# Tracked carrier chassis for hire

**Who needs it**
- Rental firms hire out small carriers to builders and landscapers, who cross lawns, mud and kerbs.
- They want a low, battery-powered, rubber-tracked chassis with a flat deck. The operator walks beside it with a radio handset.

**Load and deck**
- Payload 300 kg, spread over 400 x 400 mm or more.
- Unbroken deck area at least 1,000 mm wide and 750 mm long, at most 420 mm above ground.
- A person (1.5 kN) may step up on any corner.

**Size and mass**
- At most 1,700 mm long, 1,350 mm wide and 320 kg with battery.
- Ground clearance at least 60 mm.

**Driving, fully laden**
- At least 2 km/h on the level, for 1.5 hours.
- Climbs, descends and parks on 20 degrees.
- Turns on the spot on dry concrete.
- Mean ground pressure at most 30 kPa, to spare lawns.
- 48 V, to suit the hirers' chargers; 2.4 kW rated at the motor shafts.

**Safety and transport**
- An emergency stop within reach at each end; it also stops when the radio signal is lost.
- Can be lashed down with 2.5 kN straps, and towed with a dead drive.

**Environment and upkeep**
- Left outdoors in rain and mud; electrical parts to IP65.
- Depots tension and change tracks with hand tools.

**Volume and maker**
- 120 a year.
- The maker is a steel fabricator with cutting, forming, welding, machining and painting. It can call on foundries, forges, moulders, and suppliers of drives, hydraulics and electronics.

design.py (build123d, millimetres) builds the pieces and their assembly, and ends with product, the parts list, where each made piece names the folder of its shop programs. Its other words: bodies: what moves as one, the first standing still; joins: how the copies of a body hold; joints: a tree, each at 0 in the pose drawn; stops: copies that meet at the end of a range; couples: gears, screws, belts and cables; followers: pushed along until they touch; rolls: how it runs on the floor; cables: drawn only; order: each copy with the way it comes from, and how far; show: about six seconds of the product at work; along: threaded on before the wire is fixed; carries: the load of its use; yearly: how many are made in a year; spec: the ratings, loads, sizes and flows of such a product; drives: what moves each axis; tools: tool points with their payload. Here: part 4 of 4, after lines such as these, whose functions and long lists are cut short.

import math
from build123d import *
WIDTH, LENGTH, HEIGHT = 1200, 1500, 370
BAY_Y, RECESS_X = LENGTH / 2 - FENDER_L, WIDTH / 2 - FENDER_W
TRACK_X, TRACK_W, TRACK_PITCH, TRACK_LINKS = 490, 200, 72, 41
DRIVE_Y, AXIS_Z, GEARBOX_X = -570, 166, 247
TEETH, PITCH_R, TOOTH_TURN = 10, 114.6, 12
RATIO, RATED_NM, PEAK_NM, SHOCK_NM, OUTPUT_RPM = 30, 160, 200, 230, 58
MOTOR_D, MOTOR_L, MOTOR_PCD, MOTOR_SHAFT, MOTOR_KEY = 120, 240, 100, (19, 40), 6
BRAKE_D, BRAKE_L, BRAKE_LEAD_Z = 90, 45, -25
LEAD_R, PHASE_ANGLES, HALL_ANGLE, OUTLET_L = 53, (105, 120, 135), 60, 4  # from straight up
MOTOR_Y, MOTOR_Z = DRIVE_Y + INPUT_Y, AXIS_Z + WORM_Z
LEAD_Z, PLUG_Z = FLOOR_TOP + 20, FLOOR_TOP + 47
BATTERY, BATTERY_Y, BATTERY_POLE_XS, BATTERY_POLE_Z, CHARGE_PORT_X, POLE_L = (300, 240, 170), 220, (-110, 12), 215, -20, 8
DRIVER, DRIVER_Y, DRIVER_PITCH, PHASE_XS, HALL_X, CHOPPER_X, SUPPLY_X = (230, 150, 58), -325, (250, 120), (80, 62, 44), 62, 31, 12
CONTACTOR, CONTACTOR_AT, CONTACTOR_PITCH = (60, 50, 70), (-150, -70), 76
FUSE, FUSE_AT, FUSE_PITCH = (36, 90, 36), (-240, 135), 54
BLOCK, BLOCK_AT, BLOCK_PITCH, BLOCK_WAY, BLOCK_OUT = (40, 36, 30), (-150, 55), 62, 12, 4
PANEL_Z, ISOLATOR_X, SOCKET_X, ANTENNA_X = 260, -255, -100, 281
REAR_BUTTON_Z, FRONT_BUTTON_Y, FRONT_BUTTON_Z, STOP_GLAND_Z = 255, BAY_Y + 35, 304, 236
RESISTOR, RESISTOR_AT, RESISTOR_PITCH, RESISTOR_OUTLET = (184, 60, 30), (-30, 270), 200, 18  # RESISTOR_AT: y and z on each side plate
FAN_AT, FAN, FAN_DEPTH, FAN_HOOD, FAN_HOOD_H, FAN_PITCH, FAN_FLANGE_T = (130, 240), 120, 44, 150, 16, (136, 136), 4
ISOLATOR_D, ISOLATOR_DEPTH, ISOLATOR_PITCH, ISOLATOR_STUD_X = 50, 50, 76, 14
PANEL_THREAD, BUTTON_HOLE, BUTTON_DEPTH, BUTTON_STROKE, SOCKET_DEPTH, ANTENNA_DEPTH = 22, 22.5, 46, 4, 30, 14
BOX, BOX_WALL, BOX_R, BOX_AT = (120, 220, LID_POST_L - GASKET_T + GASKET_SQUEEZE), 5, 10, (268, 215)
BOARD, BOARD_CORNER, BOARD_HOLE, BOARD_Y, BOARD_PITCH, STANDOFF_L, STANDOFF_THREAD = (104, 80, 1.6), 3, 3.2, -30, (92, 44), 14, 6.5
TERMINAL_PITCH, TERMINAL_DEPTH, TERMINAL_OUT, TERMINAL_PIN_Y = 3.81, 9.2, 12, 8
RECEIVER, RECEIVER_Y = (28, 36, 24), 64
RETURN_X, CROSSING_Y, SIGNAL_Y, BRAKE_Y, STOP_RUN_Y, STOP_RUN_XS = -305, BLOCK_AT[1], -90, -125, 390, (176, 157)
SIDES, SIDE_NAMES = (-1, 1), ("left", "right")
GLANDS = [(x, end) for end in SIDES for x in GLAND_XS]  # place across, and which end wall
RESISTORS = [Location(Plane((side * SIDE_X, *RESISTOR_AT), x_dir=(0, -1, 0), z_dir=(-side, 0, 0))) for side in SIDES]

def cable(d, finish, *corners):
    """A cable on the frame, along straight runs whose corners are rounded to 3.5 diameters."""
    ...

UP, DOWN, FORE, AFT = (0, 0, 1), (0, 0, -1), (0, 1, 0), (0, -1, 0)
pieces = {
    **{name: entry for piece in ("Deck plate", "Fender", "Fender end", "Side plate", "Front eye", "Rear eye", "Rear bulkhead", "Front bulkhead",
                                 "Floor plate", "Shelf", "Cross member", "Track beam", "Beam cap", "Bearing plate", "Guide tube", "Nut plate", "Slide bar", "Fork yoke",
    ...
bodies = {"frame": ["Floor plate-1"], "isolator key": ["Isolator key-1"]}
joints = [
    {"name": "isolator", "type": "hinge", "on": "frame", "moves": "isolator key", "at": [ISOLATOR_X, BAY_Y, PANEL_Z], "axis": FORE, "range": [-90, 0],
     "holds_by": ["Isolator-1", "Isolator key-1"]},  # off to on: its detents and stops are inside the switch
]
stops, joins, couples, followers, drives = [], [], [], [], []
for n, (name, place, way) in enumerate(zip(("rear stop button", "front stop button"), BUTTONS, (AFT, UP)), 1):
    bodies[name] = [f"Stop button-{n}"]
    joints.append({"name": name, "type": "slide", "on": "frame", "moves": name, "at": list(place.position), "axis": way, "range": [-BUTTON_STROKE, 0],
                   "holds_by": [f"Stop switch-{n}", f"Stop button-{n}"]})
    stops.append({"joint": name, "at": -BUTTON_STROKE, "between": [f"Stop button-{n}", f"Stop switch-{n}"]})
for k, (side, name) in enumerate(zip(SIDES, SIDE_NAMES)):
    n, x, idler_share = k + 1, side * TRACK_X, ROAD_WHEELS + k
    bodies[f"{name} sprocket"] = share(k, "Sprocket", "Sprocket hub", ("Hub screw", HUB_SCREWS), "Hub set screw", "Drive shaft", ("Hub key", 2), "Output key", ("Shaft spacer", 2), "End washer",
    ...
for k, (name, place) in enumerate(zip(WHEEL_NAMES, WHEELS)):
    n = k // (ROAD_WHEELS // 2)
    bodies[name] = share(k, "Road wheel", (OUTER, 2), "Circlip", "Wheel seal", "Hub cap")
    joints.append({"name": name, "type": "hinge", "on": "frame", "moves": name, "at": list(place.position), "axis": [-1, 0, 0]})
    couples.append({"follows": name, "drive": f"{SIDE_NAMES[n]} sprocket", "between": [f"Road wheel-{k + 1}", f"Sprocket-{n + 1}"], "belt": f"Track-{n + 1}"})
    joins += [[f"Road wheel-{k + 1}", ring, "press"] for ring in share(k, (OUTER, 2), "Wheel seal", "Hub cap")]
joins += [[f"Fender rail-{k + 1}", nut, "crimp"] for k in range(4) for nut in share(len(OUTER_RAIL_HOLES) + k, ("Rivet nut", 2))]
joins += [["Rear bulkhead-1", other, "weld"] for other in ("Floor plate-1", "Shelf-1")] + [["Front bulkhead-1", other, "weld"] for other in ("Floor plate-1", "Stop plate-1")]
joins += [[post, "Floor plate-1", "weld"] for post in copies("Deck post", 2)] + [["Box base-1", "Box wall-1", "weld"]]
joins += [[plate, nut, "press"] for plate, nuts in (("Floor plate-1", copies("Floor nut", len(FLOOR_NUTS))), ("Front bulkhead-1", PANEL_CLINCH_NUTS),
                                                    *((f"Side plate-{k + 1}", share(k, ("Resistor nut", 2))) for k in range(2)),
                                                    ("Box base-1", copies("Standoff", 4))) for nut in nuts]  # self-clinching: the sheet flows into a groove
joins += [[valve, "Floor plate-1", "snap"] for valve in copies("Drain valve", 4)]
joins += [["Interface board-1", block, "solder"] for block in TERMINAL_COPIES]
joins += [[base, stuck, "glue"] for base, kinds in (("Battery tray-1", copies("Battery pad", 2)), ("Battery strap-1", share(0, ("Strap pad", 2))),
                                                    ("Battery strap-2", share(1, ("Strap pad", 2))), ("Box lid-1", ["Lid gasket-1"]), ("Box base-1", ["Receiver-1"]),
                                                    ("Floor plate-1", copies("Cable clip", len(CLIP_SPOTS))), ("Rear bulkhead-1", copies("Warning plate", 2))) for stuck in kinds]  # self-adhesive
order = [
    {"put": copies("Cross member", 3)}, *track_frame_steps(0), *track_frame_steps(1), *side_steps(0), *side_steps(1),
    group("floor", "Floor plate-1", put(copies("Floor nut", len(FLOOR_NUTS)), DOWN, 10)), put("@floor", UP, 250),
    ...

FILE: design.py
# ---- Electrics
# 48 V power rail, 54 A at most: battery plus > 63 A fuse > isolator > contactor > driver, and back to battery minus, on 10 mm2.
# Motors, 27 A rated and 50 A peak each: the driver's two 50 A bridges, on three 6 mm2 phase leads each.
# Braking: a laden descent of 20 degrees returns 550 W. What the battery can't take (58.4 V full, or its protection open), the driver's chopper puts into the two resistors
# from 60 V, enabled or not: 7.5 A each, 900 W in all. Each has a four-core cable for element and thermostat. The driver trips at 65 V.
# Hall sensors and winding thermistor, 5 V 20 mA from the driver: its two sensor inputs, on a seven-core cable each; it cuts the current back from 120 C.
# 48 V control rail, 1.3 A: the contactor's live terminal > a 3 A fuse of the control fuse block > a five-core cable > the interface board, its 2 A fuse and its suppressor;
# it returns by the same cable and block, and a lead of its own to battery minus.
# Stop buttons: two contacts each, in two loops, on a four-core cable each to its plug on the board. The first loop, at 48 V, feeds the contactor coil (0.1 A), the precharge,
# both brakes (0.42 A each) and the driver's enable input. The second, at 0 V, must be closed for the board's outputs Q1 and Q2 to conduct. Either drops contactor and brakes;
# a short between them blows the 2 A fuse, and the board won't start again if one opened without the other. The handset's stop is the radio's third channel.
# Precharge, 0.5 A: the board's output Q3 and 100 ohms > the fifth core > the block's second fuse > the contactor's load terminal. The board reads that terminal too:
# it closes the contactor at 90% of the battery's volts, and won't start if the terminal stays live with the contactor off.
# Contactor coil: the board's output Q1, on the other two cores and on from the block. Brakes: its output Q2, on a two-core cable each.
# Fan, 0.25 A: the control rail, on a two-core cable; it runs while the isolator is on, and carries off 400 W with 13 K of rise.
# 5 V rail, 0.1 A, from the board's 100 V converter: its controller, and the receiver on a five-core lead.
# Driver's signals, on a seven-core cable: common, enable, two commands from the board's controller, two speeds back to it, and ready. A trip, a Hall fault, a cut-back,
# a hot resistor or a broken wire takes ready away, which drops the brakes in hardware. They also drop 1 s after the sticks are centred, whatever the speeds read.
# Antenna: coaxial lead to the receiver. Charge socket, 10 A: two-core cable to the battery's fused charge port.
POWER_D, PHASE_D, SIGNAL_D, WIRE_D, CHOPPER_D, COAX_D = 7, 5, 5, 3, 7, 3
BLOCK_RIGHT, BLOCK_REAR, HOP_Z = BLOCK_AT[0] + BLOCK[0] / 2 + BLOCK_OUT, BLOCK_AT[1] - BLOCK[1] / 2 - BLOCK_OUT, LEAD_Z + 14
POLE_Y, PORT_Y = BATTERY_Y - BATTERY[1] / 2 - POLE_L, BATTERY_Y + BATTERY[1] / 2 + POLE_L
DRIVER_FRONT, FUSE_END, CONTACTOR_END = DRIVER_Y + DRIVER[1] / 2 + POLE_L, FUSE[1] / 2 + POLE_L, CONTACTOR[0] / 2 + POLE_L
STUD_Y, MOTOR_BACK, BRAKE_BACK = BAY_Y - ISOLATOR_DEPTH, MOTOR_Y + MOTOR_L + OUTLET_L, MOTOR_Y + MOTOR_L + BRAKE_L + OUTLET_L
REAR_PLUG_Y, FRONT_PLUG_Y = (BOX_AT[1] + BOARD_Y + end * (BOARD[1] / 2 + TERMINAL_OUT) for end in SIDES)
CONTROL_X, SIGNAL_X, LEFT_BRAKE_X, RIGHT_BRAKE_X, REAR_STOP_X, FAN_X, RADIO_X, FRONT_STOP_X = (BOX_AT[0] + x for x, _ in GLANDS)
PLUS_X, MINUS_X, BRAKE_Z, PANEL_TURN_Y = *BATTERY_POLE_XS, MOTOR_Z + BRAKE_LEAD_Z, 372


def motor_lead(side, angle, d, finish, x, z, turn_y):
    """From an outlet on the motor's tail, inboard, and back into the driver."""
    from_x, from_z = side * (GEARBOX_X - LEAD_R * math.sin(math.radians(angle))), MOTOR_Z + LEAD_R * math.cos(math.radians(angle))
    return cable(d, finish, (from_x, MOTOR_BACK, from_z), (from_x, turn_y, from_z), (side * x, turn_y, z), (side * x, DRIVER_FRONT, z))


def resistor_lead(side):
    """From the driver's chopper, past the motor's tail, to the resistor on the side plate."""
    x, y, z = (RESISTORS[side > 0] * Pos(RESISTOR[0] / 2 + OUTLET_L, RESISTOR_OUTLET, RESISTOR[2] / 2)).position
    return cable(CHOPPER_D, "white rubber", (side * CHOPPER_X, DRIVER_FRONT, PLUG_Z), (side * CHOPPER_X, y - 34, PLUG_Z), (x, y - 34, z), (x, y, z))

cables = [
    cable(POWER_D, "red rubber", (PLUS_X, POLE_Y, BATTERY_POLE_Z), (PLUS_X, 30, BATTERY_POLE_Z), (FUSE_AT[0], 30, LEAD_Z), (FUSE_AT[0], FUSE_AT[1] - FUSE_END, LEAD_Z)),
    cable(POWER_D, "red rubber", (FUSE_AT[0], FUSE_AT[1] + FUSE_END, LEAD_Z), (FUSE_AT[0], 240, LEAD_Z), (ISOLATOR_X + ISOLATOR_STUD_X, 340, PANEL_Z),
          (ISOLATOR_X + ISOLATOR_STUD_X, STUD_Y, PANEL_Z)),
    cable(POWER_D, "red rubber", (ISOLATOR_X - ISOLATOR_STUD_X, STUD_Y, PANEL_Z), (ISOLATOR_X - ISOLATOR_STUD_X, 340, PANEL_Z), (RETURN_X, 240, LEAD_Z),
          (RETURN_X, CONTACTOR_AT[1], LEAD_Z), (CONTACTOR_AT[0] - CONTACTOR_END, CONTACTOR_AT[1], LEAD_Z)),
    cable(POWER_D, "red rubber", (CONTACTOR_AT[0] + CONTACTOR_END, CONTACTOR_AT[1], LEAD_Z), (-SUPPLY_X, CONTACTOR_AT[1], LEAD_Z), (-SUPPLY_X, DRIVER_FRONT, LEAD_Z)),
    cable(POWER_D, "black rubber", (MINUS_X, POLE_Y, BATTERY_POLE_Z), (MINUS_X, 30, BATTERY_POLE_Z), (SUPPLY_X, -40, LEAD_Z), (SUPPLY_X, DRIVER_FRONT, LEAD_Z)),
    *(motor_lead(side, angle, PHASE_D, f"{colour} rubber", x, LEAD_Z, MOTOR_BACK + 19 + 12 * k) for side in SIDES
      for k, (angle, x, colour) in enumerate(zip(PHASE_ANGLES, PHASE_XS, ("yellow", "green", "blue")))),
    *(motor_lead(side, HALL_ANGLE, SIGNAL_D, "grey rubber", HALL_X, PLUG_Z, -200) for side in SIDES),
    cable(SIGNAL_D, "grey rubber", (CONTROL_X, REAR_PLUG_Y, LEAD_Z), (CONTROL_X, CROSSING_Y, LEAD_Z), (BLOCK_RIGHT, CROSSING_Y, LEAD_Z)),
    cable(WIRE_D, "red rubber", (BLOCK_AT[0] - BLOCK_WAY, BLOCK_REAR, LEAD_Z), (BLOCK_AT[0] - BLOCK_WAY, 0, LEAD_Z), (-205, -25, LEAD_Z), (-205, CONTACTOR_AT[1] + 6, LEAD_Z),
          (CONTACTOR_AT[0] - CONTACTOR_END, CONTACTOR_AT[1] + 6, LEAD_Z)),
    cable(WIRE_D, "orange rubber", (BLOCK_AT[0] + BLOCK_WAY, BLOCK_REAR, LEAD_Z), (BLOCK_AT[0] + BLOCK_WAY, 0, LEAD_Z), (-95, -25, LEAD_Z), (-95, CONTACTOR_AT[1] + 6, LEAD_Z),
          (CONTACTOR_AT[0] + CONTACTOR_END, CONTACTOR_AT[1] + 6, LEAD_Z)),
    cable(WIRE_D, "black rubber", (BLOCK_RIGHT, CROSSING_Y + BLOCK_WAY, LEAD_Z), (-50, CROSSING_Y + BLOCK_WAY, LEAD_Z), (MINUS_X - 8, CROSSING_Y + BLOCK_WAY, BATTERY_POLE_Z),
          (MINUS_X - 8, POLE_Y, BATTERY_POLE_Z)),
    cable(SIGNAL_D, "grey rubber", (BLOCK_AT[0], BLOCK_REAR, LEAD_Z), (BLOCK_AT[0], 15, LEAD_Z), (CONTACTOR_AT[0], -20, PLUG_Z),
          (CONTACTOR_AT[0], CONTACTOR_AT[1] + CONTACTOR[1] / 2 + 5, PLUG_Z)),
    cable(SIGNAL_D, "grey rubber", (SIGNAL_X, REAR_PLUG_Y, LEAD_Z), (SIGNAL_X, SIGNAL_Y, LEAD_Z), (80, SIGNAL_Y, LEAD_Z), (0, SIGNAL_Y, PLUG_Z), (0, DRIVER_FRONT, PLUG_Z)),
    cable(SIGNAL_D, "black rubber", (LEFT_BRAKE_X, REAR_PLUG_Y, LEAD_Z), (LEFT_BRAKE_X, BRAKE_Y, LEAD_Z), (70, BRAKE_Y, LEAD_Z), (40, BRAKE_Y, HOP_Z), (-40, BRAKE_Y, HOP_Z),
          (-70, BRAKE_Y, LEAD_Z), (-170, BRAKE_Y, LEAD_Z), (-GEARBOX_X, -160, BRAKE_Z), (-GEARBOX_X, BRAKE_BACK, BRAKE_Z)),
    cable(SIGNAL_D, "black rubber", (RIGHT_BRAKE_X, REAR_PLUG_Y, LEAD_Z), (RIGHT_BRAKE_X, BRAKE_Y, LEAD_Z), (GEARBOX_X, -160, BRAKE_Z), (GEARBOX_X, BRAKE_BACK, BRAKE_Z)),
    *(resistor_lead(side) for side in SIDES),
    cable(SIGNAL_D, "yellow rubber", (REAR_STOP_X, FRONT_PLUG_Y, LEAD_Z), (REAR_STOP_X, PANEL_TURN_Y, LEAD_Z), (STOP_RUN_XS[0], PANEL_TURN_Y, LEAD_Z), (STOP_RUN_XS[0], 100, LEAD_Z),
          (STOP_RUN_XS[0], 75, HOP_Z), (STOP_RUN_XS[1], -60, HOP_Z), (STOP_RUN_XS[1], -145, HOP_Z), (STOP_RUN_XS[1], -170, LEAD_Z), (STOP_RUN_XS[1], -370, LEAD_Z),
          (STOP_RUN_XS[1], -370, REAR_BUTTON_Z), (0, -370, REAR_BUTTON_Z), (0, BUTTON_DEPTH - BAY_Y, REAR_BUTTON_Z)),
    cable(SIGNAL_D, "yellow rubber", (FRONT_STOP_X, FRONT_PLUG_Y, LEAD_Z), (FRONT_STOP_X, STOP_RUN_Y, LEAD_Z), (0, STOP_RUN_Y, LEAD_Z), (0, STOP_RUN_Y, STOP_GLAND_Z),
          (0, FRONT_BUTTON_Y, STOP_GLAND_Z), (0, FRONT_BUTTON_Y, FRONT_BUTTON_Z - BUTTON_DEPTH)),
    cable(SIGNAL_D, "black rubber", (FAN_X, FRONT_PLUG_Y, LEAD_Z), (FAN_X, PANEL_TURN_Y - 5, LEAD_Z), (FAN_X - 35, BAY_Y - FAN_DEPTH / 2, FAN_AT[1]), (FAN_AT[0] + FAN / 2, BAY_Y - FAN_DEPTH / 2, FAN_AT[1])),
    cable(SIGNAL_D, "grey rubber", (RADIO_X, FRONT_PLUG_Y, LEAD_Z), (RADIO_X, BOX_AT[1] + RECEIVER_Y - RECEIVER[1] / 2, LEAD_Z)),
    cable(COAX_D, "black rubber", (RADIO_X, BOX_AT[1] + RECEIVER_Y + RECEIVER[1] / 2, LEAD_Z), (RADIO_X, PANEL_TURN_Y, LEAD_Z), (ANTENNA_X, PANEL_TURN_Y, PANEL_Z),
          (ANTENNA_X, BAY_Y - ANTENNA_DEPTH, PANEL_Z)),
    cable(SIGNAL_D, "orange rubber", (CHARGE_PORT_X, PORT_Y, BATTERY_POLE_Z), (CHARGE_PORT_X, PANEL_TURN_Y, BATTERY_POLE_Z), (SOCKET_X, PANEL_TURN_Y, PANEL_Z),
          (SOCKET_X, BAY_Y - SOCKET_DEPTH, PANEL_Z)),
]


def driven(left, right, seconds):
    return {"move": {"roll": (left + right) / 2 * TEETH * TRACK_PITCH, "left sprocket": 360 * left, "right sprocket": 360 * right}, "seconds": seconds}


PAYLOAD_KG = 300  # spread over 400 x 400 or more
product = {
    "name": "Rubber-tracked carrier chassis",
    "yearly": 120,
    "pieces": pieces, "bodies": bodies, "joins": joins, "joints": joints, "stops": stops, "couples": couples, "followers": followers,
    "drives": drives, "cables": cables, "order": order,
    "rolls": {"along": FORE, "wheels": []},
    "tools": [{"on": "Deck plate-1", "at": [0, 0, HEIGHT], "payload_kg": PAYLOAD_KG}],
    "carries": [{"on": ["Deck plate-1"], "newtons": 9.81 * PAYLOAD_KG}],
    "show": [driven(2, 2, 2.5), driven(2.5, 1.5, 1), driven(2, 2, 1), driven(0, 0, 2.5)],
    "spec": {"size": [LENGTH, WIDTH, None], "grams": 250000, "volts": 48, "watts": 2400,
             "loads": [{"joint": f"{name} sprocket", "newton_metres": SHOCK_NM} for name in SIDE_NAMES]},
}
